To: design team
Subject: kick-off, walk-behind glazing robot

Glazing contractors and hire firms ask us for a machine that lets two people set panes too heavy for hands. It is a battery-powered, walk-behind vehicle that holds the glass with vacuum cups. We build to order, one customer at a time, about 40 a year. Owners repair it themselves, so wearing parts must be easy to get. Works cost should stay near €22,000, with next to no money for tooling.

What it must do:
- Carry 600 kg drawn in and 250 kg at full reach, without tipping at 1.25 times either load on level ground.
- At full reach, hold the glass at least 1.3 m ahead of the foremost wheels.
- Bring the middle of an upright pane to 3.3 m above the floor.
- Pick up panes lying flat, keep them upright at any height, and offer them up to a rooflight.
- Turn the pane a quarter turn either way in its own plane, slew it 40° either way, and move it 40 mm either way sideways under fine control.

Where it works:
- Building sites, in rain and dust.
- Ready to travel without a pane, it passes openings 1.2 m wide and 2.0 m high, and stands on a 3.0 m trailer bed.
- Mass at most 1,000 kg.
- It holds still with 600 kg on floors that fall 2%, dry or wet. Empty, it travels at 3.5 km/h.

Power: 24 V, to suit customers' chargers. Travel and lifting motors total 3.7 kW. One charge lasts 20 hours of light duty.

Safety: EN 13155 for vacuum lifting on sites. That means two separate vacuum circuits, each able to hold the rated load with a factor of 2. A pane must stay held, with an audible warning, if the supply fails.

Processes and suppliers are open.

## Design

**What the loads ask**

With the boom level, 600 kg hangs 908 mm ahead of the front axle when drawn in, and 250 kg hangs 1,688 mm ahead at full reach. These two cases size the ballast. An upright pane pulls 5.9 kN along the cup faces, which sizes the cups.

**Design decisions**

1. **Counterweight, not legs under the pane.** Forward legs would need little ballast, but they stand where a pane must reach the floor or a threshold. I use two front wheels and one rear wheel 1,515 mm behind them.
   - The parts add up to an estimated 907 kg, centred 768 mm behind the axle. Drawn in, the margin is 907 × 768 / (600 × 908) = 1.28.
   - Extended, 164 kg moves out by 780 mm, and the margin is about 1.35.
   - Some 232 kg of this is steel plate at the tail. Without it the first margin is about 0.7.
   - Between the two ratings, a load cell over the rear wheel trips at 800 N. After that only movements that lessen the load's moment still work.

2. **A luffing, telescoping boom.** A forklift mast gives height but no reach, and would need a second slide to carry everything forward. A fixed boom of full length makes the machine about 3.5 m long. A telescope of 780 mm stroke keeps it at 2.7 m.
   - The outer tube is 180 × 100 × 5 and the inner 160 × 80 × 5, both S355. The load cell lets 600 kg go right out only above a boom angle of about 42°. There the load bends the inner tube at the mouth roller with 5.9 kN × 1.58 m = 9.3 kN m, about 100 MPa.
   - Eight acetal pads, shimmed to each pair of tubes, take up the tolerance of stock tube.

3. **One cylinder per hydraulic axis, at 180 bar.**
   - *Lift, 63 mm bore:* 56.1 kN. At −25°, the worst angle, its lever is 379 mm, so it gives 21.3 kN m against about 17 needed where the load cell stops the telescope.
   - *Telescope, 50 mm bore:* the steepest boom asks 6.9 kN, plus the pads' friction, which is still to be worked out. A 60 bar port relief limits the push to 11.8 kN, because the long rod buckles at an estimated 43 kN.

4. **Tilt through a rocker and curved links.** The head tilts 130°. A cylinder working directly on the knuckle's 121 mm crank has a lever of only 121 × cos 65° = 51 mm at the ends. That gives 2.3 kN m where about 3 is needed.
   - A 300 mm rocker keeps the lever at 84.7 mm or more: 45.0 kN × 0.0847 m = 3.8 kN m.
   - With the head 40° up from the boom, the links carry 2,910 N m / 58.7 mm = 49.6 kN. Their bow is then at about 360 MPa beside the tie's hole. S355 would yield, so they are quenched and tempered 42CrMo4, with a pressed-in tie and no welds.

5. **Side shift at the axle.** A slide at the head would add mass where it costs most ballast. Instead the chassis slides ±50 mm on its 45 mm axle.
   - The cylinder pulls 8.8 kN. Friction is about 13.8 kN × 0.15 = 2.1 kN.
   - At the end of the shift the axle sees 5.9 kN × 246 mm / 8,946 mm³ = 162 MPa.

6. **Swivel and rotation by hand.** A pane held near its middle is balanced, so motors would add cost for little. The swivel turns ±45° on a 30 mm kingpin. The rotation turns ±135° on two 32008 taper roller bearings. Spring plungers lock them every 22.5° and 45°.

7. **One driven, steered rear wheel.** Two driven front wheels would grip better under load, but need a second drive and get in the way of the sliding axle. The cost aim decides for one 1.5 kW unit.
   - It gives 150 N m / 0.125 m = 1.2 kN. With 600 kg aboard only about 980 N rests on it, so grip is the limit. I accept creep speed with a pane.
   - Steering is by tiller, on two more 32008 bearings.

8. **Six 300 mm cups on two interlaced circuits.** Each circuit has two end cups of one side and the middle cup of the other, so the pane's middle lies inside either three.
   - At 70 kPa and a friction of 0.5, six cups hold 6 × 0.0707 m² × 70 kPa × 0.5 = 14.8 kN, a factor of 2.5.
   - Bistable valves keep their position without current. A 9 V cell feeds the sounder.

9. **Outriggers for overhead work.** Two arms swing out and put castors 935 mm from the middle. The castors clear a flat floor by 3 mm, less what the laden tyres give. On a rough floor they touch and take load off the drive wheel, so the folded arms have to carry them higher, which isn't in the model yet.

10. **Hoses that follow 780 mm of stroke.** A drag chain would need a trough along the boom and collect site dirt. Steel pipes run along it instead. From there two 1,400 mm hoses hang in a free loop to a clamp on the tilt cylinder, and two coiled tubes carry the vacuum. Power cables go through grommets in the rear wall, and the drive's leads hang in slack loops.

**Making, at 40 a year**

- *Chassis, boom fittings, wrist:* laser-cut S355 plate, MAG-welded. Castings would need patterns that the budget doesn't have. Pin holes are bored or reamed in line after welding, since welding pulls them out of true.
- *Column, booms, ladder frame:* sawn hollow section, drilled in jigs.
- *Ballast:* flame-cut S235.
- *Covers and boxes:* 1.5 and 2 mm DC01, laser-cut, rolled or folded.
- *Pins:* turned 42CrMo4, induction hardened, ground and plated.
- *Bought:* cylinders, power pack, valves, drive unit, load cell, two 12 V 120 Ah batteries, pumps, cups, wheels, bearings and lined bushes.

**Assembly and service**

1. Weld and bore the subassemblies, join them, and coat. Then press in bushes and bearings.
2. Fit the outriggers, lift cylinder, reservoirs, power pack, batteries and shelf.
3. Fit the axle and wheels, then steering, drive, tiller and ballast slabs.
4. Fill the two column boxes.
5. Shim the pads, slide the booms together, and pin the boom to the column.
6. Add rocker, tilt cylinder, knuckle, links, yoke, ladder and cups.
7. Lay hoses and cables, bleed, proof-load at 125%, set the load cell, and close the covers.

For service, the cover and hood come off with M5 screws. Pins come out after one cap or circlip is removed, though the lift cylinder's lower pin needs the battery shelf and a battery lifted out first. The end cup arms come out after two lock pins each.

**Check against the brief**

- *600 and 250 kg at 1.25 times:* 1.28 and 1.35 calculated; to be tested. This rests on the 907 kg estimate. The specification says 790 kg, and at that mass the first margin would fall to about 1.1, so the finished machine must be weighed. The load is also taken at the cup faces: a 600 kg pane over about 40 mm thick brings 1.28 below 1.25, so the buyer must name the thickest. Any shortfall from 1.25 has to be made up with tail plate; at 790 kg that is about 60 kg, 1.25 m behind the axle.
- *Reach:* met, 1,483 mm ahead of the front tyres.
- *Height:* met, 3.73 m.
- *Flat, upright, overhead:* met, but a large flat pane must lie on trestles, because on the floor it would meet the front wheels. Tilt runs from −90° to +40° and the boom from −25° to 68°. The outriggers must be out for overhead work. A switch at each arm has to block overhead lifting of a pane until both are out and pinned, from a boom angle still to be worked out.
- *Turn, slew, side movement:* met in range, 135° and 45° each way, and 50 mm each way at the axle. The pane moves further than that and turns by up to 2°, because the machine pivots about its rear wheel. With the front brakes on, tyres have to skid for this. That takes at most 13.8 kN × 0.45 × 355 / 1,515 = 1.5 kN, which the cylinder can spare, but the fine control is to be tested.
- *Openings and trailer:* met, 1,020 mm wide over the cups, 1,809 high and about 2,695 long.
- *Mass:* as drawn, within 1,000 kg by either figure. The estimate leaves 93 kg for the larger cups, the brakes and any more tail plate; these have to be added up, and the machine weighed.
- *2% fall with 600 kg:* facing downhill with the boom level takes about 180 N off the rear wheel. Dry, that leaves 800 N × 0.45 = 360 N against 296 N; to be tested. Wet, missed: about 1.5%. With the pane right out and high, it may slip even on a dry floor. Driving up such a fall with a full load may slip. Spring-applied brakes on the front wheels have to hold it: these carry 13.8 kN, so a friction of 296 / 13,800 = 0.02 is enough. The axle then needs its own guide against turning, or their 296 N × 0.205 m = 61 N m would bear sideways on the side shift's rod.
- *3.5 km/h empty:* met, 4.0 km/h.
- *24 V and 3.7 kW:* met, 1.5 + 2.2 kW.
- *20 hours:* 2,880 Wh allows 144 W on average, and less if the batteries aren't to be drained flat. The draw in light duty has to be added up, then tested.
- *EN 13155:* two circuits, but one alone holds 600 kg with at most 1.26. Missed at 600 kg; the factor of 2 is reached up to about 330 kg. It takes cups of 300 × √(600 / 330) = 405 mm, say 410, and 1,130 mm over them and 1,864 mm in height still pass the openings. Their weight has to be counted in the ballast. They need a friction of 0.49 and wet glass gives about half that, so it has to be wiped dry under the cups, and the friction proved on glass wiped in the rain.
- *Held and warned on supply failure:* to be tested.
- *Rain and dust:* floor drains, gaskets and overhanging box tops; to be tested.
- *Owner repair:* met for bearings, bushes, cups and tyres, which are standard; the boom's sliding pads are our own turned parts, so a spare set and its drawing have to go with each machine.
- *Cost:* not costed; parts and hours have to be priced against €22,000 before release. Laser-cut plate, stock tube, the single drive and the hand-turned head serve it.

**Too little grip on glass and floor**

The model that follows still has the small cups, unbraked front wheels on an axle without its own guide against turning, and outriggers without switches or enough clearance for travel. It can't be released until all three are changed, the larger cups have proved their friction, the weighed machine reaches 1.25 and the cost is priced. The spare pads hold nothing up.

design.py (build123d, millimetres) builds the pieces and their assembly, and ends with product, the parts list, where each made piece names the folder of its shop programs. Its other words: bodies: what moves as one, the first standing still; joins: how the copies of a body hold; joints: a tree, each at 0 in the pose drawn; stops: copies that meet at the end of a range; loops: pins that close a linkage; couples: gears, screws, belts and cables; rolls: how it runs on the floor; springs: their two ends; cables: drawn only; order: each copy with the way it comes from, and how far; show: about six seconds of the product at work; along: threaded on before the wire is fixed; carries: the load of its use; yearly: how many are made in a year; spec: the ratings, loads, sizes and flows of such a product; drives: what moves each axis; tools: tool points with their payload. Part 1 of 6:

FILE: design.py
"""Walk-behind glazing robot, 600 kg, six vacuum cups, 24 V.

Sizes are in the robot's own frame: X forward, Y to its left, Z up from the floor.
On the boom they are along it and square to it, from the pivot; on the head likewise, from the tilt pin.
An outline lists corners (x, y) or (x, y, fillet); a band lists the circles (x, y, r) that it is laid round.
"""

import math

from build123d import *


# Ratings, pose and ranges
PAYLOAD, OIL_BAR, RELIEF_BAR, VACUUM_BAR = 600, 180, 200, -0.8
TELESCOPE_BAR = 60  # port relief on its push side: 11.8 kN, where right out it buckles at 43 kN
BOOM_ANGLE, BOOM_LOW, BOOM_HIGH = -12, -25, 68
TILT_ANGLE, TILT_LOW, TILT_HIGH = 12, -90, 40  # from the boom's line
TELESCOPE_STROKE, SHIFT_STROKE = 780, 100
SWIVEL_SWING, ROTATION_SWING, STEERING_SWING, TILLER_SWING, OUTRIGGER_SWING = 45, 135, 80, 60, 90

# Fits and threads
RUNNING = 0.05  # comes off a pin or shaft
SIDE_PLAY = 0.5  # beside an eye in its fork
WELD_PLAY = 0.1  # comes off a boss that is welded into a drilled hole
END_PLAY = 0.8  # between a pin's circlips and the welded cheeks
LEAD_IN = 0.8
REAM_STOCK = 0.8  # left in a boss or a bearing's seat, and cut in line after welding
CLEAR = {3: 3.4, 4: 4.5, 5: 5.5, 6: 6.6, 8: 9, 10: 11, 12: 13.5, 16: 17.5, 20: 22}
PITCH = {3: 0.5, 4: 0.7, 5: 0.8, 6: 1, 8: 1.25, 10: 1.5, 12: 1.75, 16: 2, 20: 2.5}
FINE_PITCH = 1.5

# Pins, caps and bushes
PIVOT_PIN_D, PIN_D, KNEE_PIN_D, SMALL_PIN_D = 40, 30, 25, 20
CAP_D, CAP_T, CAP_CHAMFER, CAP_SCREW, CAP_THREAD, CAP_SINK = 50, 6, 1.5, 8, 18, 17.9
BUSH = {40: (44, 26, 52), 30: (34, 26, 42), 20: (23, 16.5, 30)}  # by bore: outside, length, flange
LINK_BUSH_OD = 28
CIRCLIP = {20: 19, 25: 23.9}  # groove diameters, DIN 471
CIRCLIP_T, GROOVE_W, PIN_NOSE = 1.2, 1.3, 2
SPACER_OD, SPACER_BORE, SPACER_L = 42, 30.3, 24
TAPER_BORE, TAPER_OD, TAPER_T, TAPER_CUP = 40, 68, 19, 14.5  # bearing 32008
SEAT_GRIP = 0.04  # a bearing's seat is so much smaller, P7
SHIELD_T = 0.3  # grease shield on each taper bearing
SEAT_DEPTH = TAPER_T + SHIELD_T
HOUSING_OD, HOUSING_BORE, JOURNAL_D = 80, 60, 50
SHAFT_NUT_OD, SHAFT_NUT_T, SHAFT_THREAD_L = 58, 9, 11  # lock nut M40x1.5
NUT_SCREW, NUT_SCREW_L, NUT_SCREW_ANGLE = 5, 10, 135

# Column
PIVOT_X, PIVOT_Z, COLUMN_LEAN = -1342, 1280, 15
COLUMN_DEPTH, COLUMN_W, COLUMN_WALL = 200, 100, 6
COLUMN_BELOW, COLUMN_ABOVE, CAP_PLATE_T = 1190, 40, 4
PIVOT_BOSS_OD, PIVOT_BOSS_L = 60, 105

# Body
BODY_HALF, BODY_FRONT, BODY_BOTTOM = 310, -214, 150
WALL_T, SIDE_T, FLOOR_T = 5, 4, 4
FLOOR_TOP, INSIDE_HALF = BODY_BOTTOM + FLOOR_T, BODY_HALF - SIDE_T
FRONT_WALL_TOP = 440
REAR_WALL_TOP, REAR_WALL_SHOULDER, REAR_WALL_CUT = 760, 703, 50
KEEL_LOW, KEEL_HIGH = 200, 300
KEEL_WEB_W, KEEL_WEB_T, KEEL_WEBS = 40, 5, [(-920, KEEL_HIGH), (-420, KEEL_LOW)]  # they tie the keels, which are bored as a pair
BRACE_T, FRONT_BRACE_W, REAR_BRACE_W = 8, 55, 70  # they take the nose's and the column's moment to the side plates
RIB_T, RIB_TOP = 6, 255  # behind the outrigger brackets
DRAIN_D, DRAINS = 12, [(x, y) for x in (-395, -290) for y in (-180, 0, 180)]  # rain comes in by the cover's slot, and runs out of each bay between keels and ribs
LIFT_FOOT = (-815, 225)
SIDE_HOLES = [(-845, 483), (-758, 483)]
SLOT_L, SLOT_W, SLOT_Y = 130, 34, 160  # cable and hose ways
WALL_SLOT_Z, LANES = 660, [SLOT_Y + k * 20 - 50 for k in range(6)]
CHARGE_SOCKET, CHARGE_SOCKET_D, CHARGE_FLANGE, CHARGE_FLANGE_H = (-262, 640), 28, 38, 16
ISOLATOR_AT, ISOLATOR_NECK, ISOLATOR_NECK_L, ISOLATOR_D, ISOLATOR_L, ISOLATOR_STUD = (262, 640), 25, 18, 56, 40, 14

# Covers
COVER_CENTRE, COVER_R, COVER_T = (-1015, -623), 1400, 1.5
COVER_HALF, COVER_REAR = 260, -1098
SKIRT_TOP_R, SKIRT_LOW_R, SIDE_TOP_R = 1345, 1312, 1335
COVER_SCREW, COVER_SCREW_X, COVER_SCREW_R = 5, (-1040, -255), 1323.5
COVER_SLOT_W, COVER_SLOT_END = 112, -800
NOSE_Y, NOSE_T, NOSE_FRONT, NOSE_BOTTOM, NOSE_TOP, NOSE_STEP = 168, 8, 136, 160, 350, (-60, -175)
NOSE_HALF = NOSE_Y + NOSE_T
BUMPER_T, WINDOW_W, WINDOW_H, WINDOW_Z = 6, 96, 32, 213
WINDOW_SCREW_Y, BACKING_T, BUFFER_T = 27, 10, 3
BUMPER_POCKET, BUMPER_POCKET_Z = (260, 60), 292  # behind the hood
HOOD_TOP, HOOD_BREAK, HOOD_BROW, HOOD_BOTTOM, HOOD_NOTCH = 473, -45, 360, 232, (100, 356)
HOOD_SCREW, HOOD_SIDE_SCREW = (148, 244), (-188, 378)

# Tail and ballast
TAIL_END, TAIL_TOP, TAIL_LOW, TAIL_FOOT = -1575, 582, 383, 222
TAIL_SWEEP = [(-1120, TAIL_FOOT, 20), (-1205, TAIL_LOW, 190)]
TAIL_Y, TAIL_T, DECK_T, TAIL_FLOOR_FRONT = 239, 6, 8, -1380
SLAB_T, SLABS = 30, 2  # thickness and count
WEIGHT_X, WEIGHT_L, WEIGHT_W, WEIGHTS = -1478, 180, 430, 6  # plates round the headstock, where they count most
BALLAST_BOLTS = [(-1528, 484), (-1235, 484)]
NUT_PLATE, NUT_PLATE_T = 40, 20
DECK_SLOT = (-1310, -SLOT_Y)

# Front axle
WHEEL_D, TYRE_W, WHEEL_Y, RIM_D, RIM_SEAT_D, RIM_W = 410, 105, 355, 244, 204, 84
AXLE_X, AXLE_Z, AXLE_D, AXLE_FIT, AXLE_HALF, TREAD_BLOCKS = 25, WHEEL_D / 2, 45, 0.04, 399, 26
TREAD_DEEP, TREAD_GROOVE, TREAD_RIB_GROOVE, TREAD_WAY = 10, 10, 4, [(8, 0), (22, 0), (30, 8), (60, 8)]  # a cross groove's way: out from the middle, and round
SIDEWALL_RINGS, RIM_HOLES, RIM_HOLE_D, RIM_HOLE_R, RIM_BOLT_R = (136, 186), 6, 30, 68, 76
AXLE_LEAD_IN = (3, 0.4)  # a ground taper, long and deep, that spares the bushes' lining
WHEEL_BEARING_OD, WHEEL_BEARING_W, WHEEL_SEAT_GRIP, WHEEL_HUB_OD, WHEEL_HUB_L = 75, 16, 0.015, 90, 83  # 6009
AXLE_HOUSING_OD, AXLE_HOUSING_L, AXLE_HOUSING_END, AXLE_BUSH_OD, AXLE_BUSH_L = 65, 58, 186, 50, 40
AXLE_SHOULDER_D, WIPER_OD, WIPER_W = 46.5, 55, 7  # the bush's stop, and a wiper 45 x 55 x 7 at each end
COLLAR_OD, COLLAR_L, COLLAR_NOSE_D, COLLAR_NOSE_L, COLLAR_PIN_AT, CROSS_PIN_D = 60, 60, 54, 8, 35, 10
COLLAR_Y = AXLE_HALF - WHEEL_HUB_L - COLLAR_L
SHIFT_Z, SHIFT_ARM_T, SHIFT_ARM_Y, SHIFT_FLANGE, SHIFT_SCREWS, SHIFT_PORTS = 300, 12, 264, 70, 50, (32, 168)
AXLE_AT, SHIFT_AT = (AXLE_X, AXLE_Z), (AXLE_X, SHIFT_Z)

# Outriggers
OUTRIGGER_PIN, OUTRIGGER_Z, OUTRIGGER_TUBE, OUTRIGGER_WALL = (-365, 385), 190, 60, 4
OUTRIGGER_BACK, OUTRIGGER_STUB, LOCK_PIN_D, LOCK_HOLE_D = 588, 54, 10, 10.5
HINGE_BOSS_OD = 32  # welded through the arm and dressed flush, it takes the castor's moment
OUTRIGGER_LOCK, DETENT_D, DETENT_HOLE = 38, 16, 16.5  # in the arm's stub; the lugs have one hole for folded and one for swung out
DETENT_GRIP, DETENT_TIP, DETENT_EYE, DETENT_RING, DETENT_WIRE, DETENT_PULL = 80, 15, 12.5, 40, 2.6, 100
BRACKET_L, BRACKET_H, BRACKET_T, BRACKET_BOLTS = 190, 90, 8, (156, 50)
BRACKET_Z = BODY_BOTTOM + BRACKET_H / 2
CASTOR_BACK, FOOT_L, FOOT_W, FOOT_T = 550, 104, 88, 15
CASTOR_D, CASTOR_W, CASTOR_H, CASTOR_TRAIL, CASTOR_PLATE, CASTOR_HOLES = 100, 40, 140, 45, (100, 85, 5), (80, 60)
CASTOR_SHIM_T = 2  # as drawn; picked from 0 to 4, so that the castor clears a flat floor by 3, which the laden tyres take up in part

# Drive, steering and tiller
STEERING_X, DRIVE_WHEEL_D, DRIVE_WHEEL_W, DRIVE_TOP = -1490, 250, 80, 300
DRIVE_FLANGE_D, DRIVE_FLANGE_T, DRIVE_BOLT_R = 140, 12, 52  # PCD 104, four M10
CELL_H, CELL_SINK, CELL_THREAD, CELL_GLAND, CELL_GLAND_ANGLE = 32, 21, 16, 90, -55  # weighs what the drive wheel carries
CELL_TOP = DRIVE_TOP + CELL_H
CELL_LOOP = [(x, -120, 245) for x in (-1325, -1390)]  # its cable hangs so low, with slack for the steering's whole swing
HEADSTOCK_LOW, HEADSTOCK_HIGH = 378, 595
HUB_OD, HUB_BORE, HUB_H = 60, 30, 45
HUB_Z = HEADSTOCK_HIGH + SHAFT_THREAD_L
FORK_T, TILLER_PIN = 8, (-71, 714)  # from the steering axis
STOP_PEG_D, STOP_PEG_H, STOP_PEG_BACK = 25, 40, 58
TILLER_W, TILLER_DEEP, TILLER_WALL, TILLER_CORNER, TILLER_BEND_R = 50, 40, 2.5, 4, 150
TILLER_RAKE, TILLER_LEAN, TILLER_TAIL, TILLER_LOWER, TILLER_UPPER = 27, 6, 22, 212, 350
TILLER_EYE_OD, TILLER_EYE_L, TILLER_STOP_D, TILLER_STOP_AT = 30, 56, 16, 30
SWITCH_R, SWITCH_D, SWITCH_L, SWITCH_GAP, SWITCH_PITCH = 55, 12, 45, 2.5, 1  # sees the bar from 9 to 51 degrees down, and only then may it drive
GAS_FOOT_R, GAS_FOOT_ANGLE, GAS_TOP_R = 75, 232, 200
GAS_BOSS_D, GAS_BOSS_L, GAS_SHOULDER = 20, 18, 12
HEAD_SCREWS, HEAD_PLUG, GRIP_HALF, THROTTLE_Z, KEYS_Z = (15, 45), 60, 200, 242, 205
TILLER_CABLE_AT, TILLER_CABLE_HOLE = 78, 20
HEAD_ROWS = [(0, 48, 58), (150, 86, 92), (262, 86, 92), (274, 70, 86)]  # height, depth, width
HOLSTER_AT, HOLSTER_T, HOLSTER_GAP, HOLSTER_W, HOLSTER_BACK, HOLSTER_LIP = 20, 2, 52, 66, 40, 60
PENDANT, PENDANT_KEYS_Z, PENDANT_STOP_Z = (46, 62, 190), 104, 166

# Column boxes
BOX_X, BOX_Z, BOX_W, BOX_H, BOX_DEEP, BOX_T, BOX_LIP = -1245, 940, 284, 300, 183, 2, 24
BOX_SCREW, BOX_SCREWS = 6, [(x, z) for x in (-45, 45) for z in (-125, 105)]
LID_SCREWS = [(x, z) for x in (-128, 128) for z in (-136, 0, 136)]
LID_PLAY, LID_GAP, GASKET_T, SILL_H, DRIP_LIP = 0.5, 2, 3, 10, 8  # the lid squeezes a foam gasket on lips and sills, under the top's overhang
PANEL_W, PANEL_H, PANEL_T = 226, 276, 6
PANEL_POCKET, CONTROL_POCKET_AT, VALVE_POCKET_AT = (84, 170), (-50, -10), (-42, -10)
BOX_SLOT_X, BOX_SLOT_Y = (-70, 70), SLOT_Y - COLUMN_W / 2
STOP_AT, GAUGES_AT, VACUUM_OUT = (-95, 85), [(45, 140), (100, 140)], [(84, 30), (116, 30)]
STOP_HOLE, GAUGE_HOLE, CLINCH_HOLE = 22.3, 40.5, 6.4
GLAND_D, GLAND_HOLE, GLAND_THREAD, GLAND_H = 16, 16.2, 7, 23  # glands M16 x 1.5 round the vacuum tubes
GAUGE_SEAL_T, GAUGE_SEAL_GAP = 1, 0.8
LAMPS_AT, LAMP_D, LAMP_L, SOUNDER_AT, SOUNDER_L = [(2, 150), (-24, 150), (-50, 150), (-24, 122)], 12, 24, (-95, 150), 36  # circuit A, circuit B, overload, reserve good
CONTROLLER_AT, CONTROLLER, CONTROLLER_SCREWS = (64, -10), (150, 90, 48), 164
CONTROLLER_STUDS, CONTROLLER_SOCKET, STUD_H = [(60, y) for y in (33, 11, -11, -33)], (-50, 0), 12  # B+, B-, M1, M2
BOARD_AT, BOARD, BOARD_PITCH, BOARD_STANDOFF, SUPPLY_PEGS = (-50, -8), (120, 200, 1.6), (110, 95), 10, (6.2, -3)
SOCKETS = {"pump A": (-40, 92), "supply": (-18, 90), "pump B": (6, 92), "contactors": (34, 92), "valve A": (-53, 48), "valve B": (-53, -30), "valve block": (53, 48), "pendant": (53, -40),
           "tiller": (-20, -93), "controller": (30, -93), "steering": (-42, -80), "lamps": (-12.5, -80), "stop": (9, -80), "charge": (23, -80), "boom switch": (42, -80)}  # on the board
VALVE_AT, VALVE, VALVE_SCREWS = (70, 10), (80, 110, 168), (64, 132)
VALVE_STAGGER = 13  # the lower ports stand in two rows, 33 apart, for the hose nuts' spanner
LEVER_Y, LEVER_L = (65, 95, 125, 155), 165

# Inside the body
BATTERY, BATTERY_X, BATTERY_Y = (330, 172, 220), -715, 165
SHELF_X, SHELF_L, SHELF_W, SHELF_T = -645, 200, 570, 6
SHELF_Z = FLOOR_TOP + BATTERY[2]
SHELF_WAIST, PUMP_POCKET, VALVE_POCKET = (140, 190), (124, 84), (100, 44)
CHOCK, CHOCK_PLAY = (20, 120, 6), 1.5
TIE_RODS, TIE_ROD_L, TIE_ROD_TOP = [(SHELF_X + x, y) for x in (-70, 70) for y in (-268, 268)], 255, 392
PUMP_Y, PUMP_SCREWS, PUMP_PORT, PUMP_LEAD = 205, 160, (82, 20, 80), (-65, 0, 44)
VACUUM_VALVE_Y, VACUUM_VALVE_SCREWS, VACUUM_VALVE_PORT, VACUUM_VALVE_LEAD = 125, 132, (58, 0, 26), (-21, 0, 80)
FUSE_Y, FUSE_SCREWS, FUSE, FUSE_STUD = 45, 110, (90, 38, 36), 25
BRANCH_Y, CHARGE_FUSE_Y, BRANCH_SCREWS, BRANCH, BRANCH_STUD = 85, -83, 80, (60, 24, 26), 17
CONTACTOR_Y, CONTACTOR_SCREWS, CONTACTOR, CONTACTOR_STUD = -35, 74, (56, 50, 70), 15
TANK_X, TANK_Y, TANK_D, TANK_WALL, TANK_L, TANK_END_T, TANK_Z = -470, 176, 100, 2, 160, 8, 58
TANK_FOOT, TANK_FOOT_T, TANK_FOOT_POCKET, TANK_SCREWS, PORT_D, PORT_PITCH = (104, 220), 3, (70, 140), (70, 196), 13.16, 1.337  # ports G1/4
PACK_Z, PACK_STAND, PACK_SCREWS, PACK_PORTS = 362, 85, 82, (-15, 20)
POST_X, POST_Y, POST_H, UNIT_FOOT_T = -850, 50, 20, 5
HOSE_HOLE, HOSE_HOLE_D = (70, 265), 44

# Outer boom
BOOM_W, BOOM_H, BOOM_WALL, BOOM_AXIS = 100, 180, 5, 200
BOOM_REAR, BOOM_MOUTH, BOOM_TAIL, TAIL_CAP_T = -125, 1285, 55, 3
BOOM_UNDER, BOOM_TOP = BOOM_AXIS - BOOM_H / 2, BOOM_AXIS + BOOM_H / 2
CHEEK_T, CHEEK_REAR, CHEEK_FRONT, CHEEK_TOP, CHEEK_HOLE, CHEEK_HOLE_AT = 10, -128, 174, 232, 7, 45
CHEEK_BAND = [(0, 0, 122), (CHEEK_FRONT - 20, -26, 20), (CHEEK_FRONT - 10, CHEEK_TOP - 10, 10), (CHEEK_REAR + 30, CHEEK_TOP - 30, 30)]
SHIM_T, SHIM_LEDGE = 5, 12  # the shim stands out round the cheek, so that each of the two has its own fillet
SHIM = (CHEEK_REAR - SHIM_LEDGE, CHEEK_FRONT + SHIM_LEDGE, BOOM_UNDER + 3 * BOOM_WALL, CHEEK_TOP + SHIM_LEDGE)
SHIM_POCKET, SHIM_POCKET_U = (224, 64), 6  # under the cheek
TELESCOPE_FOOT, LIFT_HEAD, LIFTING_BAR, LIFTING_BAR_D = (148, 50), (462, -17), (452, 342), 28
LUG_T, LUG_WINDOW, LUG_WINDOW_AT = 10, (90, 45, 10), (500, BOOM_AXIS)
LUG_BAND = [(*LIFT_HEAD, 42), (572, 120, 30), (572, 275, 30), (*LIFTING_BAR, 35), (402, 280, 20), (402, 115, 20)]
MOUTH_T, BRIDGE_L = 10, 90
MOUTH_OUTLINE = [(1095, 105, 10), (1145, 64, 20), (1250, 64, 20), (BOOM_MOUTH, 105, 10), (BOOM_MOUTH, BOOM_TOP), (1095, BOOM_TOP)]
ROLLER_AT, ROLLER_D, ROLLER_W, ROLLER_NECK, ROLLER_L, ROLLER_WINDOW = (1198, 95), 50, 62, 28, 96, 76
GUIDE_AT, GUIDE_HEIGHTS, GUIDE_BOSS, GUIDE_SCREW = 1240, (160, 245), 40, 20
PIPE_D, PIPE_WALL, PIPE_FROM, PIPE_TO, PIPE_SPREAD, PIPE_RISE = 10, 1.5, 110, 1160, 28, 17
UNION_GRIP, UNION_L = 14, 30  # on the pipe, and beyond its end
CLAMP_AT, CLAMP_L, CLAMP_H, CLAMP_CAP = (142, 1128), 30, 50, 11
CLAMP_PAD_T = SHIM_T + CHEEK_T - MOUTH_T
BOOM_SWITCH_AT, BOOM_SWITCH, BOOM_SWITCH_SCREWS, SWITCH_PAD = (290, 256), (44, 30, 24), 60, (76, 30, 8)  # on the left wall; tells above level from below
LOOP_U, LOOP_TIE_V = -142, (20, 85)  # the two vacuum tubes are tied side by side behind the cheek

# Inner boom and jib, drawn in
INNER_W, INNER_H, INNER_WALL, INNER_REAR, INNER_FRONT = 80, 160, 5, -100, 1405
PAD_D, PAD_T, PAD_PEG_D, PAD_PEG_L, PAD_GRIP, PAD_AT = 60, 3.2, 16, 9, 0.1, (-66, -2)
PAD_SHIM_T = 1.5  # as drawn; picked from 0.5 to 3 for each pair of tubes, to leave 0.3 of play a side
SIDE_PAD_V = 40  # above and below the outer tube's seam, which lies in the middle of a side
JIB_T = 8
JIB_BOLT_HOLES = [(960, 364), (1400, 190), (1700, 100)]  # they hold the plates while they are bored
TELESCOPE_HEAD, TILT_FOOT, ROCKER_PIN, TILT_PIN = (1318, 50), (893, 372), (1552, 114), (1800, 80)
JIB_BAND = [(*TELESCOPE_HEAD, 31), (*TILT_PIN, 56), (1335, 368, 42), (838, 388, 18), (838, 354, 18), (1320, 306, -30), (1335, 100, -15)]
ROCKER_L, ROCKER_Y, ROCKER_T, ROCKER_WEB = 300, 25.5, 8, (50, 215, 8)
WRIST_BOSS_OD, WRIST_BOSS_L = 50, 74
LINK_L, LINK_BOW, LINK_W, LINK_T, LINK_Y, LINK_TIE_D = 385, 85, 58, 12, 13, 25
TIE_PEG_D, TIE_GRIP = 12, 0.04  # pressed in on the links' neutral line, so that nothing is welded to them

# Cylinders: bore, rod, barrel, closed length, stroke, barrel length, widths of the foot and head eyes, head pin
LIFT_CYLINDER = (63, 40, 76, 852, 665, 785, 50, 50, PIN_D)
TELESCOPE_CYLINDER = (50, 32, 60, TELESCOPE_HEAD[0] - TELESCOPE_FOOT[0], TELESCOPE_STROKE, 970, 60, 30, PIN_D)
TILT_CYLINDER = (63, 28, 73, 507, 300, 432, 30, 25, KNEE_PIN_D)
SHIFT_CYLINDER = (32, 20)
EYE_D, CYLINDER_BASE, PISTON_L, GLAND_STEP = 56, 50, 30, 3  # the tilt cylinder's gland has no step, and clears the jib's plates
# Their ports: distance from the foot pin, the way that they stand out, how far
LIFT_PORTS = [(130, (0, 0, -1), 52), (735, (0, 0, -1), 70)]
TELESCOPE_PORTS = [(90, (0, 1, 0), 67), (150, (0, 1, 0), 67)]  # straight hose ends; the rod side's oil comes back along the barrel
TILT_PORTS = [(76, (0, 0, 1), 66), (376, (0, 0, 1), 66)]
BANJO_D, BANJO_H, BANJO_THREAD, FERRULE_D, FERRULE = 22, 20, 10, 18, (28, 60)  # the crimped ferrule begins and ends so far from the bolt

# Tilt hoses, EN 857 2SC DN6, least bend radius 75. A clamp that swings with the barrel holds them outside the left jib plate; from there a free loop takes up the telescope's stroke
HOSE_D, TILT_BANJO_TURN = 13, 50  # the front banjo points so far to the left
HOSE_PAD_AT, HOSE_PAD_SLOPE, HOSE_PAD, HOSE_PAD_THREAD = (412, 56), 15, (36, 20, 28), 12  # on the barrel's gland end
HOSE_BRACKET_T, HOSE_BRACKET_R, HOSE_BRACKET_SCREWS, HOSE_CLAMP_AT = 6, (20, 30), [(-10, 0), (10, 0)], (115, 110)
HOSE_LOOP_AT, HOSE_LOOP_R, HOSE_LOOP_ANGLES = (1710, 150), 175, (-120, -90, -60, -30)  # its bight on the boom, drawn in; each hose is 1400 long from union to clamp

# Wrist
LINK_PIN, KNUCKLE_FACE, KNUCKLE_FACE_T, KNUCKLE_HALF = (18, 120), 92, 12, 60
KINGPIN, HEAD_AXIS, TONGUE_T, TONGUE_R, TONGUE_GAP = 200, 30, 12, 50, 79
TONGUE_LOW = HEAD_AXIS - TONGUE_GAP / 2 - TONGUE_T
KNUCKLE_BAND = [(-8, -62, 18), (150, -62, 18), (168, TONGUE_LOW - 15, 6), (174, TONGUE_LOW, 0), (KNUCKLE_FACE, TONGUE_LOW, 0), (KNUCKLE_FACE, 85, 0), (*LINK_PIN, 32), (0, 0, 42)]
YOKE_R, YOKE_T, YOKE_GAP, YOKE_HALF, SWIVEL_INDEX_R = 90, 12, 43, 88, 72
DISC_AT, DISC_D, DISC_T, DISC_EAR_R, ROTATION_INDEX_R, ROTATION_STOP_R = 315, 260, 12, 152, 105, 142
PLUNGER_D, PLUNGER_PITCH, PLUNGER_PIN, PLUNGER_THREAD, PLUNGER_TRAVEL, INDEX_HOLE = 24, 2, 16, 17, 13, 16.5
TONGUE_HOLE = 12
SWIVEL_STOP, SWIVEL_STOP_L, SWIVEL_STOP_THREAD, STOP_WEB_L, STOP_WEB_T = 35, 46, 14, 36, 10  # a square bar on the knuckle, between two webs in the yoke
SWIVEL_BUFFER_R, SWIVEL_BUFFER_D, SWIVEL_BUFFER_H, SWIVEL_BUFFER_PLATE, SWIVEL_BUFFER_STUD = 66, 30, 10, 2, 10
ROTATION_STOP_D, ROTATION_STOP_H, ROTATION_STOP_ANGLE = 18, 16, 135

# Ladder frame and cups
PLATE_AT, PLATE_T, PLATE_W, FRAME_W, FRAME_TUBE, FRAME_HUB_L = 333, 12, 330, 400, 60, 60
FRAME_WALL, SLEEVE_WALL = 3, 4
SLEEVE_L = 456  # from tube with its inner bead scarfed; the arms have 1 of play a side
FRAME_MID = PLATE_AT + PLATE_T + FRAME_TUBE / 2
RUNG_Z, RAIL_HOLE_Z = (170, 470), 550
CRUSH_TUBE_D, CRUSH_TUBE_WALL = 16, 2.5  # knocked through the rail, welded and dressed flush, it takes a bolt's squeeze
CUP_D, CUP_Y, CUP_PITCH, CUP_AT, CUP_DEEP, CUP_PORT_R, CUP_RIB_R, CUP_TRAVEL = 300, 360, 645, 430, 45, 66, 100, 10
ARM_TUBE, ARM_WALL, ARM_IN, ARM_OUT, ARM_LOCK_Y = 50, 3, 100, 495, (126, 212)
PLUG_GRIP = 0.1  # an end plug is so much larger than its arm's inside
STEM_GUIDE_OD, STEM_GUIDE_L = 30, 80  # flush with the arm's front, with a lined bush at each end
STEM_D, STEM_PLAY, STEM_COLLAR, STEM_TAIL, STEM_TIP, STEM_WASHER_T = SMALL_PIN_D, 0.06, 25, 21, 19, 3
STEM_THREAD, CUP_THREAD, STEM_CORE, STEM_RELIEF, STEM_CHAMFER, TOMMY_D = 12, 16, 13.4, 3.15, 1.3, 6
DOWEL_D, DOWEL_L, DOWEL_SEAT, DOWEL_R, DOWEL_HOLE = 6, 50, 12, 28, 6.3  # keeps a cup from turning and winding up its tube
CUP_SPRING_OD, CUP_SPRING_WIRE, CUP_SPRING_FREE, CUP_SPRING_COILS = 37, 3, 43, 3
CUP_SPRING_L = CUP_AT - FRAME_MID - ARM_TUBE / 2
TUBE_D, TUBE_HOLE, TEE_Y, TEE_Z, TEE_H, TEE_REACH, TEE_SCREW = 8, 12, 30, 72, 20, 24, 3
TUBE_PLANE = PLATE_AT + PLATE_T + TEE_H - 7
TRUNK_Y, FEED_Z, TUBE_TIE_Z = 8, (265, 305), (-250, 225)  # one tube of each circuit runs down the ladder's middle

LOW = (Align.CENTER, Align.CENTER, Align.MIN)
HIGH = (Align.CENTER, Align.CENTER, Align.MAX)
SIDES, HANDS = (-1, 1), ("right", "left")


def sin(degrees):
    return math.sin(math.radians(degrees))


def cos(degrees):
    return math.cos(math.radians(degrees))


def polar(r, degrees, centre=(0, 0)):
    return centre[0] + r * cos(degrees), centre[1] + r * sin(degrees)


def bearing_to(a, b):
    return math.degrees(math.atan2(b[1] - a[1], b[0] - a[0]))


def column_face(z, ahead=COLUMN_DEPTH / 2):
    """X of the leaning plane that lies so far ahead of the column's middle, at height z."""
    return PIVOT_X + ((PIVOT_Z - z) * sin(COLUMN_LEAN) + ahead) / cos(COLUMN_LEAN)


def up_the_wall(z):
    """Height z as a distance along the rear wall from its lower edge."""
    return (z - BODY_BOTTOM) / cos(COLUMN_LEAN)


def on_cover(x, r):
    """The point at x on the arc of radius r about the cover's centre."""
    return x, COVER_CENTRE[1] + math.sqrt(r * r - (x - COVER_CENTRE[0]) ** 2)


def cover_angle(x, r):
    return bearing_to(COVER_CENTRE, on_cover(x, r))


def band(circles):
    """The face inside a band laid anticlockwise round circles; r = 0 is a sharp corner, r < 0 a hollow one."""
    runs = []
    for (x0, y0, r0), (x1, y1, r1) in zip(circles, circles[1:] + circles[:1]):
        out = bearing_to((x0, y0), (x1, y1)) - math.degrees(math.acos((r0 - r1) / math.dist((x0, y0), (x1, y1))))
        runs.append((out, polar(r0, out, (x0, y0)), polar(r1, out, (x1, y1))))
    edges = []
    for (x, y, r), (came, _, arrive), (goes, leave, end) in zip(circles, runs[-1:] + runs[:-1], runs):
        if r:
            middle = came + (goes - came) % 360 / 2 if r > 0 else came - (came - goes) % 360 / 2
            edges.append(Edge.make_three_point_arc(arrive, polar(r, middle, (x, y)), leave))
        edges.append(Edge.make_line(leave, end))
    return Face(Wire(edges))


def outline(corners):
    """The face inside corners that are listed anticlockwise."""
    circles = []
    for before, (x, y, *fillet_r), after in zip(corners[-1:] + corners[:-1], corners, corners[1:] + corners[:1]):
        came = bearing_to(before, (x, y))
        turn = (bearing_to((x, y), after) - came + 180) % 360 - 180
        r = math.copysign(fillet_r[0], turn) if fillet_r else 0
        circles.append((*polar(r / cos(turn / 2), came + turn / 2 + 90, (x, y)), r))
    return band(circles)


def folded_section(path, t):
    """Sheet of thickness t inside a path that turns left at each corner; the inner bend radius is t."""
    ways = [bearing_to(a, b) for a, b in zip(path, path[1:])]
    inner = [polar(t, ways[0] + 90, path[0])]
    for corner, came, goes in zip(path[1:-1], ways, ways[1:]):
        turn = (goes - came) % 360
        inner.append((*polar(t / cos(turn / 2), came + turn / 2 + 90, corner), t))
    inner.append(polar(t, ways[-1] + 90, path[-1]))
    return outline([path[0], *((*corner, 2 * t) for corner in path[1:-1]), path[-1], *inner[::-1]])


def tube_section(w, h, wall, r=None):
    with BuildSketch(mode=Mode.PRIVATE) as section:
        r = r or 2 * wall
        RectangleRounded(w, h, r)
        RectangleRounded(w - 2 * wall, h - 2 * wall, r - wall, mode=Mode.SUBTRACT)
    return section.sketch


def holes(d, *centres):
    """Round holes in the sketch that is being drawn."""
    with Locations(*centres):
        Circle(d / 2, mode=Mode.SUBTRACT)


def pockets(size, *centres):
    """Windows that save weight, in the sketch that is being drawn."""
    with Locations(*centres):
        RectangleRounded(*size, 10, mode=Mode.SUBTRACT)


def toward(point, way):
    """A place at the point, with its z along the way."""
    return Location(Plane(point, x_dir=(0, 1, 0) if abs(way[0]) > 0.9 else (1, 0, 0), z_dir=way))


def rod(d, start, end, mode=Mode.ADD):
    """A cylinder between two points in the part that is being built; subtracted, a drilled hole."""
    way = Vector(end) - Vector(start)
    with Locations(Location(Plane(start, z_dir=way))):
        Cylinder(d / 2, way.length, align=LOW, mode=mode)


def bore(d, start, end):
    rod(d, start, end, Mode.SUBTRACT)


def block(x, y, z, mode=Mode.ADD):
    """A box between two values along each axis, in the part that is being built."""
    with Locations((sum(x) / 2, sum(y) / 2, sum(z) / 2)):
        Box(abs(x[1] - x[0]), abs(y[1] - y[0]), abs(z[1] - z[0]), mode=mode)


def blind_thread(d, depth):
    """The room of a tapped hole that goes down from z = 0, with its pilot and the drill's point."""
    pilot, deep = round(d - PITCH[d] + 0.01, 1) / 2, depth + 4 * PITCH[d]
    with BuildPart(mode=Mode.PRIVATE) as hole:
        with BuildSketch(Plane.XZ):
            Polygon((0, 0), (0, -deep - 0.6 * pilot), (pilot, -deep), (pilot, -depth), (d / 2, -depth), (d / 2, 0), align=None)
        revolve(axis=Axis.Z)
    return hole.part


def rims(part, *radii):
    """The round edges of those radii in the two end faces of a turned part."""
    levels = part.edges().filter_by(GeomType.CIRCLE).group_by(Axis.Z)
    return [e for e in levels[0] + levels[-1] if not radii or any(abs(e.radius - r) < 0.01 for r in radii)]


# Sizes that follow from the others

CHEEK_HALF, LUG_HALF, JIB_HALF = BOOM_W / 2 + SHIM_T + CHEEK_T, BOOM_W / 2 + LUG_T, INNER_W / 2 + JIB_T
OUTRIGGER_GAP, OUTRIGGER_ROOT = OUTRIGGER_TUBE + 2 * SIDE_PLAY, OUTRIGGER_PIN[1] - BODY_HALF - BRACKET_T
SMALL_GRIP, KINGPIN_HALF = OUTRIGGER_GAP + 2 * BRACKET_T + END_PLAY, TONGUE_GAP / 2 + TONGUE_T
ROLLER_GRIP, KNEE_GRIP, TILLER_GRIP = [width + END_PLAY for width in (BOOM_W + 2 * MOUTH_T, 2 * (ROCKER_Y + ROCKER_T), HUB_OD + 2 * FORK_T)]
GUIDE_FACE, PANEL_FACE = BOOM_W / 2 + 2 * MOUTH_T, BOX_T + PANEL_T
GUIDE_SCREW_L, PIPE_Y = GUIDE_FACE - INNER_W / 2 - 0.1, CHEEK_HALF + PIPE_RISE
COVER_SCREWS = [on_cover(x, COVER_SCREW_R) for x in COVER_SCREW_X]
BEVEL_EDGE = [(COVER_HALF, COVER_R - COVER_T), (BODY_HALF, SKIRT_TOP_R)]
BEVEL_SLOPE = -bearing_to(*BEVEL_EDGE)
HOOD_FRONT = NOSE_FRONT + BUMPER_T + COVER_T
HOOD_PATH = [(HOOD_FRONT, HOOD_BOTTOM), (HOOD_FRONT, HOOD_BROW), (HOOD_BREAK, HOOD_TOP), (BODY_FRONT + COVER_T + 0.5, HOOD_TOP)]
BOX_PATH = [(BOX_LIP - BOX_W / 2, BOX_DEEP), (-BOX_W / 2, BOX_DEEP), (-BOX_W / 2, 0), (BOX_W / 2, 0), (BOX_W / 2, BOX_DEEP), (BOX_W / 2 - BOX_LIP, BOX_DEEP)]
TAIL_CAP_PATH = [polar(TAIL_CAP_T + 0.1, 225, (BOOM_REAR, BOOM_TOP)), (BOOM_REAR - BOOM_TAIL, BOOM_TOP - BOOM_TAIL), (BOOM_REAR - BOOM_TAIL, BOOM_UNDER), (BOOM_REAR, BOOM_UNDER)]
HOLSTER_PATH = [(-HOLSTER_GAP, HOLSTER_LIP), (-HOLSTER_GAP, 0), (0, 0), (0, HOLSTER_BACK)]
BRACKET_HOLES = [(s * BRACKET_BOLTS[0] / 2, t * BRACKET_BOLTS[1] / 2) for s in SIDES for t in SIDES]
CASTOR_BOLTS = [(s * CASTOR_HOLES[0] / 2, t * CASTOR_HOLES[1] / 2) for s in SIDES for t in SIDES]
CELL_BOLTS, DRIVE_BOLTS = [[polar(DRIVE_BOLT_R, first + 90 * k) for k in range(4)] for first in (45, 0)]
TANK_BOLTS = [(TANK_X + s * TANK_SCREWS[0] / 2, side * TANK_Y + t * TANK_SCREWS[1] / 2) for side in SIDES for s in SIDES for t in SIDES]
SHELF_UNITS = [(-PUMP_Y, PUMP_SCREWS), (PUMP_Y, PUMP_SCREWS), (-VACUUM_VALVE_Y, VACUUM_VALVE_SCREWS), (VACUUM_VALVE_Y, VACUUM_VALVE_SCREWS), (CONTACTOR_Y, CONTACTOR_SCREWS), (FUSE_Y, FUSE_SCREWS),
               (BRANCH_Y, BRANCH_SCREWS), (CHARGE_FUSE_Y, BRANCH_SCREWS)]
SHELF_TAPS = [(SHELF_X + s * span / 2, y) for y, span in SHELF_UNITS for s in SIDES]
CONTROL_TAPS = [(CONTROLLER_AT[0], CONTROLLER_AT[1] + s * CONTROLLER_SCREWS / 2) for s in SIDES]
BOARD_HOLES = [(s * BOARD_PITCH[0] / 2, row * BOARD_PITCH[1]) for s in SIDES for row in (-1, 0, 1)]
BOARD_POSTS = [(BOARD_AT[0] + x, BOARD_AT[1] + y) for x, y in BOARD_HOLES]
VALVE_TAPS = [(VALVE_AT[0] + s * VALVE_SCREWS[0] / 2, VALVE_AT[1] + t * VALVE_SCREWS[1] / 2) for s in SIDES for t in SIDES]
COLUMN_TAPS = [polar(math.dist((PIVOT_X, PIVOT_Z), p), bearing_to((PIVOT_X, PIVOT_Z), p) - COLUMN_LEAN) for p in ((BOX_X + x, BOX_Z + z) for x, z in BOX_SCREWS)]
SMALL_FLANGE_T = (BUSH[SMALL_PIN_D][0] - SMALL_PIN_D) / 2
STEM_SEAT = STEM_GUIDE_L + SMALL_FLANGE_T  # along a stem from its washer: the arm's front, the collar and the cup
STEM_STOP, STEM_END = STEM_SEAT + SMALL_FLANGE_T + CUP_TRAVEL, STEM_SEAT + CUP_SPRING_L
TOMMY_AT = (STEM_STOP + STEM_END) / 2
GAS_FOOT = polar(GAS_FOOT_R, GAS_FOOT_ANGLE, TILLER_PIN)
SWITCH_AT = polar(SWITCH_R, 90 + TILLER_RAKE + TILLER_SWING / 2, TILLER_PIN)
VALVE_PORTS = [(VALVE_STAGGER * (-1) ** k, y) for k, y in enumerate(LANES)]
TILLER_BEND_END = Pos(TILLER_BEND_R, 0, TILLER_LOWER) * Rot(0, TILLER_RAKE - TILLER_LEAN, 0) * Pos(-TILLER_BEND_R, 0, 0)
TILLER_TOP = TILLER_BEND_END * Pos(0, 0, TILLER_UPPER)


# Shapes that several pieces share

def flat_bar(length, width, t, hole=0, corner=2):
    with BuildPart() as bar:
        with BuildSketch():
            RectangleRounded(length, width, corner) if corner else Rectangle(length, width)
            if hole:
                holes(hole, (0, 0))
        extrude(amount=t)
    return bar.part


def round_bar(d, length):
    with BuildPart() as bar:
        Cylinder(d / 2, length, align=LOW)
    return bar.part


def sleeve(outside, inside, length):
    with BuildPart() as part:
        Cylinder(outside / 2, length)
        Hole(inside / 2)
        chamfer(rims(part), LEAD_IN)
    return part.part


def capped_pin(d, length):
    with BuildPart() as pin:
        Cylinder((d - RUNNING) / 2, length)
        chamfer(rims(pin), 1)
        with Locations(Pos(0, 0, length / 2), Rot(180, 0, 0) * Pos(0, 0, length / 2)):
            add(blind_thread(CAP_SCREW, CAP_THREAD), mode=Mode.SUBTRACT)
    return pin.part


def clipped_pin(d, grip):
    with BuildPart() as pin:
        Cylinder((d - RUNNING) / 2, grip + 2 * (GROOVE_W + PIN_NOSE))
        chamfer(rims(pin), LEAD_IN)
        with BuildSketch(Plane.XZ):  # grooves for circlips DIN 471
            with Locations(*[(CIRCLIP[d] / 2 + 1, s * (grip + GROOVE_W) / 2) for s in SIDES]):
                Rectangle(2, GROOVE_W)
        revolve(axis=Axis.Z, mode=Mode.SUBTRACT)
    return pin.part


def bearing_housing(length):
    with BuildPart() as housing:
        Cylinder(HOUSING_OD / 2, length, align=LOW)
        Hole(HOUSING_BORE / 2)
        bore(TAPER_OD - SEAT_GRIP, (0, 0, 0), (0, 0, SEAT_DEPTH))  # seats for bearings 32008
        bore(TAPER_OD - SEAT_GRIP, (0, 0, length - SEAT_DEPTH), (0, 0, length))
        chamfer(rims(housing), LEAD_IN)
    return housing.part


# Chassis

def make_floor():
    rear, front = column_face(BODY_BOTTOM) + WALL_T * cos(COLUMN_LEAN), BODY_FRONT - WALL_T
    with BuildPart() as floor:
        with BuildSketch():
            with Locations(((rear + front) / 2, 0)):
                Rectangle(front - rear, 2 * INSIDE_HALF)
            holes(CLEAR[8], *TIE_RODS)
            holes(5, *TANK_BOLTS)
            holes(DRAIN_D, *DRAINS)
        extrude(amount=FLOOR_T)
    return floor.part


def make_side_plate():
    top = on_cover(column_face(on_cover(COVER_REAR, SIDE_TOP_R)[1]), SIDE_TOP_R)
    with BuildPart() as plate:
        with BuildSketch():
            with BuildLine():
                edge = Polyline(top, (column_face(BODY_BOTTOM), BODY_BOTTOM), (BODY_FRONT, BODY_BOTTOM), on_cover(BODY_FRONT, SIDE_TOP_R))
                RadiusArc(edge @ 1, top, -SIDE_TOP_R)
            make_face()
            holes(COVER_SCREW, *COVER_SCREWS)
            holes(CLEAR[8], *SIDE_HOLES)
            with Locations((OUTRIGGER_PIN[0], BRACKET_Z)):
                holes(CLEAR[10], *BRACKET_HOLES)
        extrude(amount=SIDE_T)
    return plate.part


def make_rear_wall():
    top, shoulder, half = up_the_wall(REAR_WALL_TOP), up_the_wall(REAR_WALL_SHOULDER), INSIDE_HALF
    with BuildPart() as wall:
        with BuildSketch():
            add(outline([(-half, 0), (half, 0), (half, shoulder), (half - REAR_WALL_CUT, top), (REAR_WALL_CUT - half, top), (-half, shoulder)]))
            with Locations(*[(s * SLOT_Y, up_the_wall(WALL_SLOT_Z)) for s in SIDES]):
                SlotOverall(SLOT_L, SLOT_W, mode=Mode.SUBTRACT)
            holes(CHARGE_SOCKET_D + 0.5, (CHARGE_SOCKET[0], up_the_wall(CHARGE_SOCKET[1])))
            holes(ISOLATOR_NECK + 0.5, (ISOLATOR_AT[0], up_the_wall(ISOLATOR_AT[1])))
        extrude(amount=WALL_T)
    return wall.part


def make_front_wall():
    with BuildPart() as wall:
        with BuildSketch():
            with Locations((0, (BODY_BOTTOM + FRONT_WALL_TOP) / 2)):
                Rectangle(2 * INSIDE_HALF, FRONT_WALL_TOP - BODY_BOTTOM)
            holes(CLEAR[10], *[(s * PACK_SCREWS / 2, PACK_Z) for s in SIDES])
            holes(HOSE_HOLE_D, HOSE_HOLE)
        extrude(amount=WALL_T)
    return wall.part


def make_keel():
    ahead, front, x = COLUMN_DEPTH / 2 + WALL_T, BODY_FRONT - WALL_T, LIFT_FOOT[0]
    with BuildPart() as keel:
        with BuildSketch():
            add(outline([(column_face(FLOOR_TOP, ahead), FLOOR_TOP), (front, FLOOR_TOP), (front, KEEL_LOW), (x + 130, KEEL_LOW, 100),
                         (x + 10, KEEL_HIGH, 100), (column_face(KEEL_HIGH, ahead), KEEL_HIGH)]))
            holes(PIN_D, LIFT_FOOT)
        extrude(amount=LUG_T)
    return keel.part


def make_keel_web():
    return flat_bar(KEEL_WEB_W, BOOM_W, KEEL_WEB_T, corner=0)


def make_front_brace():
    return flat_bar(FRONT_BRACE_W, 2 * INSIDE_HALF, BRACE_T, corner=0)


def make_rear_brace():
    return flat_bar(REAR_BRACE_W, 2 * INSIDE_HALF, BRACE_T, corner=0)


def make_floor_rib():
    keel = BOOM_W / 2 + LUG_T
    with BuildPart() as rib:
        with BuildSketch():
            add(outline([(keel, FLOOR_TOP), (INSIDE_HALF, FLOOR_TOP), (INSIDE_HALF, RIB_TOP), (INSIDE_HALF - 40, RIB_TOP, 20), (keel, KEEL_LOW)]))
        extrude(amount=RIB_T)
    return rib.part


def make_battery_chock():
    return flat_bar(*CHOCK)


def make_nose_plate():
    with BuildPart() as plate:
        with BuildSketch():
            add(outline([(BODY_FRONT, NOSE_BOTTOM), (NOSE_FRONT, NOSE_BOTTOM), (NOSE_FRONT, NOSE_TOP), (NOSE_STEP[0], NOSE_TOP, 20), (NOSE_STEP[1], FRONT_WALL_TOP, 20), (BODY_FRONT, FRONT_WALL_TOP)]))
            holes(AXLE_HOUSING_OD + 0.3, AXLE_AT)
            holes(26, SHIFT_AT)
            holes(CLEAR[8], *[(AXLE_X + s * SHIFT_SCREWS / 2, SHIFT_Z + t * SHIFT_SCREWS / 2) for s in SIDES for t in SIDES])
            holes(COVER_SCREW, HOOD_SIDE_SCREW)
        extrude(amount=NOSE_T)
    return plate.part

def make_bumper():
    with BuildPart() as bumper:
        with BuildSketch():
            with Locations((0, (NOSE_BOTTOM + NOSE_TOP) / 2)):
                Rectangle(2 * NOSE_HALF, NOSE_TOP - NOSE_BOTTOM)
            with Locations((0, WINDOW_Z)):
                RectangleRounded(WINDOW_W, WINDOW_H, 6, mode=Mode.SUBTRACT)
            pockets(BUMPER_POCKET, (0, BUMPER_POCKET_Z))
            holes(COVER_SCREW, *[(s * HOOD_SCREW[0], HOOD_SCREW[1]) for s in SIDES])
        extrude(amount=BUMPER_T)
    return bumper.part


def make_window_backing():
    with BuildPart() as backing:
        with BuildSketch():
            RectangleRounded(WINDOW_W + 24, WINDOW_H + 24, 4)
            holes(8, *[(s * WINDOW_SCREW_Y, 0) for s in SIDES])
        extrude(amount=BACKING_T)
    return backing.part


def make_window_plate():
    with BuildPart() as plate:
        with BuildSketch():
            RectangleRounded(WINDOW_W - 2, WINDOW_H - 2, 5)
            holes(CLEAR[8], *[(s * WINDOW_SCREW_Y, 0) for s in SIDES])
        extrude(amount=BUFFER_T)
    return plate.part


def make_axle_housing():
    with BuildPart() as housing:  # z = 0 is the outer end
        Cylinder(AXLE_HOUSING_OD / 2, AXLE_HOUSING_L, align=HIGH)
        Hole(AXLE_SHOULDER_D / 2)
        bore(AXLE_BUSH_OD, (0, 0, 0), (0, 0, -WIPER_W - AXLE_BUSH_L))
        for z in (0, WIPER_W - AXLE_HOUSING_L):
            bore(WIPER_OD, (0, 0, z), (0, 0, z - WIPER_W))
        mouth = [e for e in housing.edges().filter_by(GeomType.CIRCLE) if abs(2 * e.radius - AXLE_BUSH_OD) < 0.01]
        chamfer([*rims(housing), ShapeList(mouth).sort_by(Axis.Z)[-1]], LEAD_IN)
    return housing.part


def make_column():
    with BuildPart() as column:
        extrude(Pos(0, 0, -COLUMN_BELOW) * tube_section(COLUMN_DEPTH, COLUMN_W, COLUMN_WALL), COLUMN_BELOW + COLUMN_ABOVE)
        bore(PIVOT_BOSS_OD, (0, -COLUMN_W, 0), (0, COLUMN_W, 0))
        for x, z in COLUMN_TAPS:
            bore(BOX_SCREW, (x, -COLUMN_W, z), (x, COLUMN_W, z))
    return column.part


def make_column_cap():
    return flat_bar(COLUMN_DEPTH - COLUMN_WALL, COLUMN_W - COLUMN_WALL, CAP_PLATE_T, corner=1.5 * COLUMN_WALL)


def make_pivot_boss():
    return sleeve(PIVOT_BOSS_OD - WELD_PLAY, BUSH[PIVOT_PIN_D][0], PIVOT_BOSS_L)


def tail_side(t, front_gap):
    front = [(column_face(z) - front_gap, z) for z in (TAIL_FOOT, TAIL_TOP)]
    with BuildPart() as plate:
        with BuildSketch():
            add(outline([(TAIL_END, TAIL_TOP, 3), (TAIL_END, TAIL_LOW, 3), *TAIL_SWEEP[::-1], *front]))
            holes(CLEAR[20], *BALLAST_BOLTS)
        extrude(amount=t)
    return plate.part


def make_tail_plate():
    return tail_side(TAIL_T, 0)


def make_ballast_slab():
    return tail_side(SLAB_T, 6)


def make_tail_weight():
    with BuildPart() as weight:
        with BuildSketch():
            with Locations((WEIGHT_X, 0)):
                RectangleRounded(WEIGHT_L, WEIGHT_W, 8)
            holes(HOUSING_OD + 4, (STEERING_X, 0))
        extrude(amount=SLAB_T)
    return weight.part


def make_nut_plate():
    return flat_bar(NUT_PLATE, NUT_PLATE, NUT_PLATE_T, 16)


def make_tail_end():
    return flat_bar(2 * TAIL_Y, TAIL_TOP - TAIL_LOW, WALL_T, corner=0)


def make_tail_floor():
    with BuildPart() as floor:
        with BuildSketch():
            with Locations(((TAIL_END + WALL_T + TAIL_FLOOR_FRONT) / 2, 0)):
                Rectangle(TAIL_FLOOR_FRONT - TAIL_END - WALL_T, 2 * TAIL_Y)
            holes(HOUSING_OD + 0.3, (STEERING_X, 0))
        extrude(amount=TAIL_T)
    return floor.part


def make_deck():
    front, notch = column_face(TAIL_TOP + DECK_T), column_face(TAIL_TOP + DECK_T, -COLUMN_DEPTH / 2)
    half, gap = TAIL_Y + 0.5, COLUMN_W / 2  # an outside corner weld, which stays clear of the slabs
    with BuildPart() as deck:
        with BuildSketch():
            add(outline([(TAIL_END, -half, 3), (front, -half), (front, -gap), (notch, -gap, 10), (notch, gap, 10), (front, gap), (front, half), (TAIL_END, half, 3)]))
            holes(HOUSING_OD + 0.3, (STEERING_X, 0))
            with Locations(DECK_SLOT):
                SlotOverall(SLOT_L, SLOT_W, mode=Mode.SUBTRACT)
        extrude(amount=DECK_T)
    return deck.part


def make_headstock():
    return bearing_housing(HEADSTOCK_HIGH - HEADSTOCK_LOW)


def make_steering_stop():
    return round_bar(STOP_PEG_D, STOP_PEG_H)


# Covers

def make_cover_top():
    inner = COVER_R - COVER_T
    rear, front = cover_angle(COVER_REAR, inner), cover_angle(BODY_FRONT, inner)
    with BuildPart() as top:
        with BuildSketch(Plane.XZ):
            with BuildLine():
                arcs = [CenterArc(COVER_CENTRE, r, front, rear - front) for r in (inner, COVER_R)]
                Line(arcs[0] @ 0, arcs[1] @ 0)
                Line(arcs[0] @ 1, arcs[1] @ 1)
            make_face()
        extrude(amount=COVER_HALF, both=True)
        (x, z), lean = on_cover(COVER_SLOT_END, inner), 90 - cover_angle(COVER_SLOT_END, inner)
        with BuildSketch(Pos(x, 0, z) * Rot(0, lean, 0)):  # way for the column and the lift cylinder
            SlotCenterPoint((COVER_REAR - COVER_SLOT_END, 0), (0, 0), COVER_SLOT_W)
        extrude(amount=COVER_SLOT_W, both=True, mode=Mode.SUBTRACT)
    return top.part


def bevel_end(x):
    """The two inner corners of the left bevel strip at x, and the strip's outward normal between them."""
    upper, lower = (Vector(x, y, on_cover(x, r)[1]) for y, r in BEVEL_EDGE)
    angle = cover_angle(x, (BEVEL_EDGE[0][1] + BEVEL_EDGE[1][1]) / 2)
    return upper, lower, Vector(cos(angle) * cos(BEVEL_SLOPE), sin(BEVEL_SLOPE), sin(angle) * cos(BEVEL_SLOPE))


def cover_bevel(side):
    outer = [polar(COVER_T, 90 - BEVEL_SLOPE, p) for p in BEVEL_EDGE]
    hub = Pos(COVER_CENTRE[0], 0, COVER_CENTRE[1])
    with BuildPart() as strip:
        with BuildSketch(Plane(hub * Rot(0, -10, 0) * Plane.YZ.location)):
            Polygon(*BEVEL_EDGE, *outer[::-1], align=None)
        revolve(axis=Axis(hub.position, (0, 1, 0)), revolution_arc=55)
        for x, keep in ((COVER_REAR, Keep.TOP), (BODY_FRONT, Keep.BOTTOM)):
            upper, lower, normal = bevel_end(x)
            split(bisect_by=Plane(upper, z_dir=(lower - upper).cross(normal)), keep=keep)
        if side < 0:
            mirror(about=Plane.XZ, mode=Mode.REPLACE)
    return strip.part


def make_right_bevel():
    return cover_bevel(-1)


def make_left_bevel():
    return cover_bevel(1)


def make_cover_skirt():
    with BuildPart() as skirt:
        with BuildSketch():
            with BuildLine():
                arcs = [RadiusArc(on_cover(COVER_REAR, r), on_cover(BODY_FRONT, r), r) for r in (SKIRT_LOW_R, SKIRT_TOP_R)]
                Line(arcs[0] @ 0, arcs[1] @ 0)
                Line(arcs[0] @ 1, arcs[1] @ 1)
            make_face()
            holes(CLEAR[COVER_SCREW], *COVER_SCREWS)
        extrude(amount=COVER_T)
    return skirt.part


def make_cover_front():
    low, shoulder, top = (on_cover(BODY_FRONT, r)[1] for r in (SKIRT_LOW_R, SKIRT_TOP_R, COVER_R - COVER_T))
    right = [(BODY_HALF, low), (BODY_HALF, shoulder), (COVER_HALF, top)]
    gap, notch = NOSE_HALF + 1, FRONT_WALL_TOP + 4
    with BuildPart() as front:
        with BuildSketch():
            add(outline([*right, *[(-y, z) for y, z in right[::-1]], (-gap, low), (-gap, notch, 3), (gap, notch, 3), (gap, low)]))
        extrude(amount=COVER_T)
    return front.part


def make_hood():
    with BuildPart() as hood:
        extrude(folded_section(HOOD_PATH, COVER_T), NOSE_HALF, both=True)
        for s in SIDES:
            bore(CLEAR[COVER_SCREW], (HOOD_FRONT - 5, HOOD_SCREW[1], s * HOOD_SCREW[0]), (HOOD_FRONT + 5, HOOD_SCREW[1], s * HOOD_SCREW[0]))
    return hood.part


def make_hood_side():
    bottom, brow, top, rear = HOOD_PATH
    with BuildPart() as side:
        with BuildSketch():
            add(outline([bottom, (*brow, 2 * COVER_T), (*top, 2 * COVER_T), rear, (rear[0], HOOD_NOTCH[1]), (*HOOD_NOTCH, 10), (HOOD_NOTCH[0], HOOD_BOTTOM, 3)]))
            holes(CLEAR[COVER_SCREW], HOOD_SIDE_SCREW)
        extrude(amount=COVER_T)
    return side.part


# Front axle and outriggers

def make_axle():
    with BuildPart() as axle:
        r = (AXLE_D - AXLE_FIT) / 2
        with BuildSketch(Plane.XZ):  # lead-in tapers at both ends
            end = [(r, AXLE_HALF - AXLE_LEAD_IN[0]), (r - AXLE_LEAD_IN[1], AXLE_HALF), (0, AXLE_HALF)]
            Polygon(*[(x, -z) for x, z in end[::-1]], *end, align=None)
        revolve(axis=Axis.Z)
        with Locations(Pos(0, 0, AXLE_HALF), Rot(180, 0, 0) * Pos(0, 0, AXLE_HALF)):
            add(blind_thread(CAP_SCREW, CAP_THREAD), mode=Mode.SUBTRACT)
        for s in SIDES:
            bore(CROSS_PIN_D, (-AXLE_D, 0, s * (COLLAR_Y + COLLAR_PIN_AT)), (AXLE_D, 0, s * (COLLAR_Y + COLLAR_PIN_AT)))
    return axle.part


def make_axle_collar():
    with BuildPart() as collar:
        Cylinder(COLLAR_OD / 2, COLLAR_L - COLLAR_NOSE_L, align=LOW)
        Cylinder(COLLAR_NOSE_D / 2, COLLAR_L, align=LOW)
        Hole((AXLE_D + RUNNING) / 2)
        chamfer(rims(collar), LEAD_IN)
        bore(CROSS_PIN_D, (-COLLAR_OD, 0, COLLAR_PIN_AT), (COLLAR_OD, 0, COLLAR_PIN_AT))
    return collar.part


def make_shift_arm():
    with BuildPart() as arm:
        with BuildSketch():
            add(band([(0, 0, 45), (0, SHIFT_Z - AXLE_Z, 32)]))
            holes(COLLAR_OD + 0.3, (0, 0))
            holes(CLEAR[16], (0, SHIFT_Z - AXLE_Z))
        extrude(amount=SHIFT_ARM_T)
    return arm.part


def make_outrigger_bracket():
    with BuildPart() as bracket:
        with BuildSketch():
            RectangleRounded(BRACKET_L, BRACKET_H, 5)
            holes(CLEAR[10], *BRACKET_HOLES)
        extrude(amount=BRACKET_T)
    return bracket.part


def make_outrigger_lug():
    with BuildPart() as lug:
        with BuildSketch():
            add(outline([(-58, -OUTRIGGER_ROOT), (58, -OUTRIGGER_ROOT), (58, 30, 28), (-58, 30, 28)]))
            holes(SMALL_PIN_D, (0, 0))
            holes(DETENT_HOLE, *[polar(OUTRIGGER_LOCK, angle) for angle in (0, -OUTRIGGER_SWING)])
        extrude(amount=BRACKET_T)
    return lug.part


def make_outrigger_stop():
    return flat_bar(OUTRIGGER_ROOT - OUTRIGGER_TUBE / 2, OUTRIGGER_GAP, BRACKET_T, corner=0)
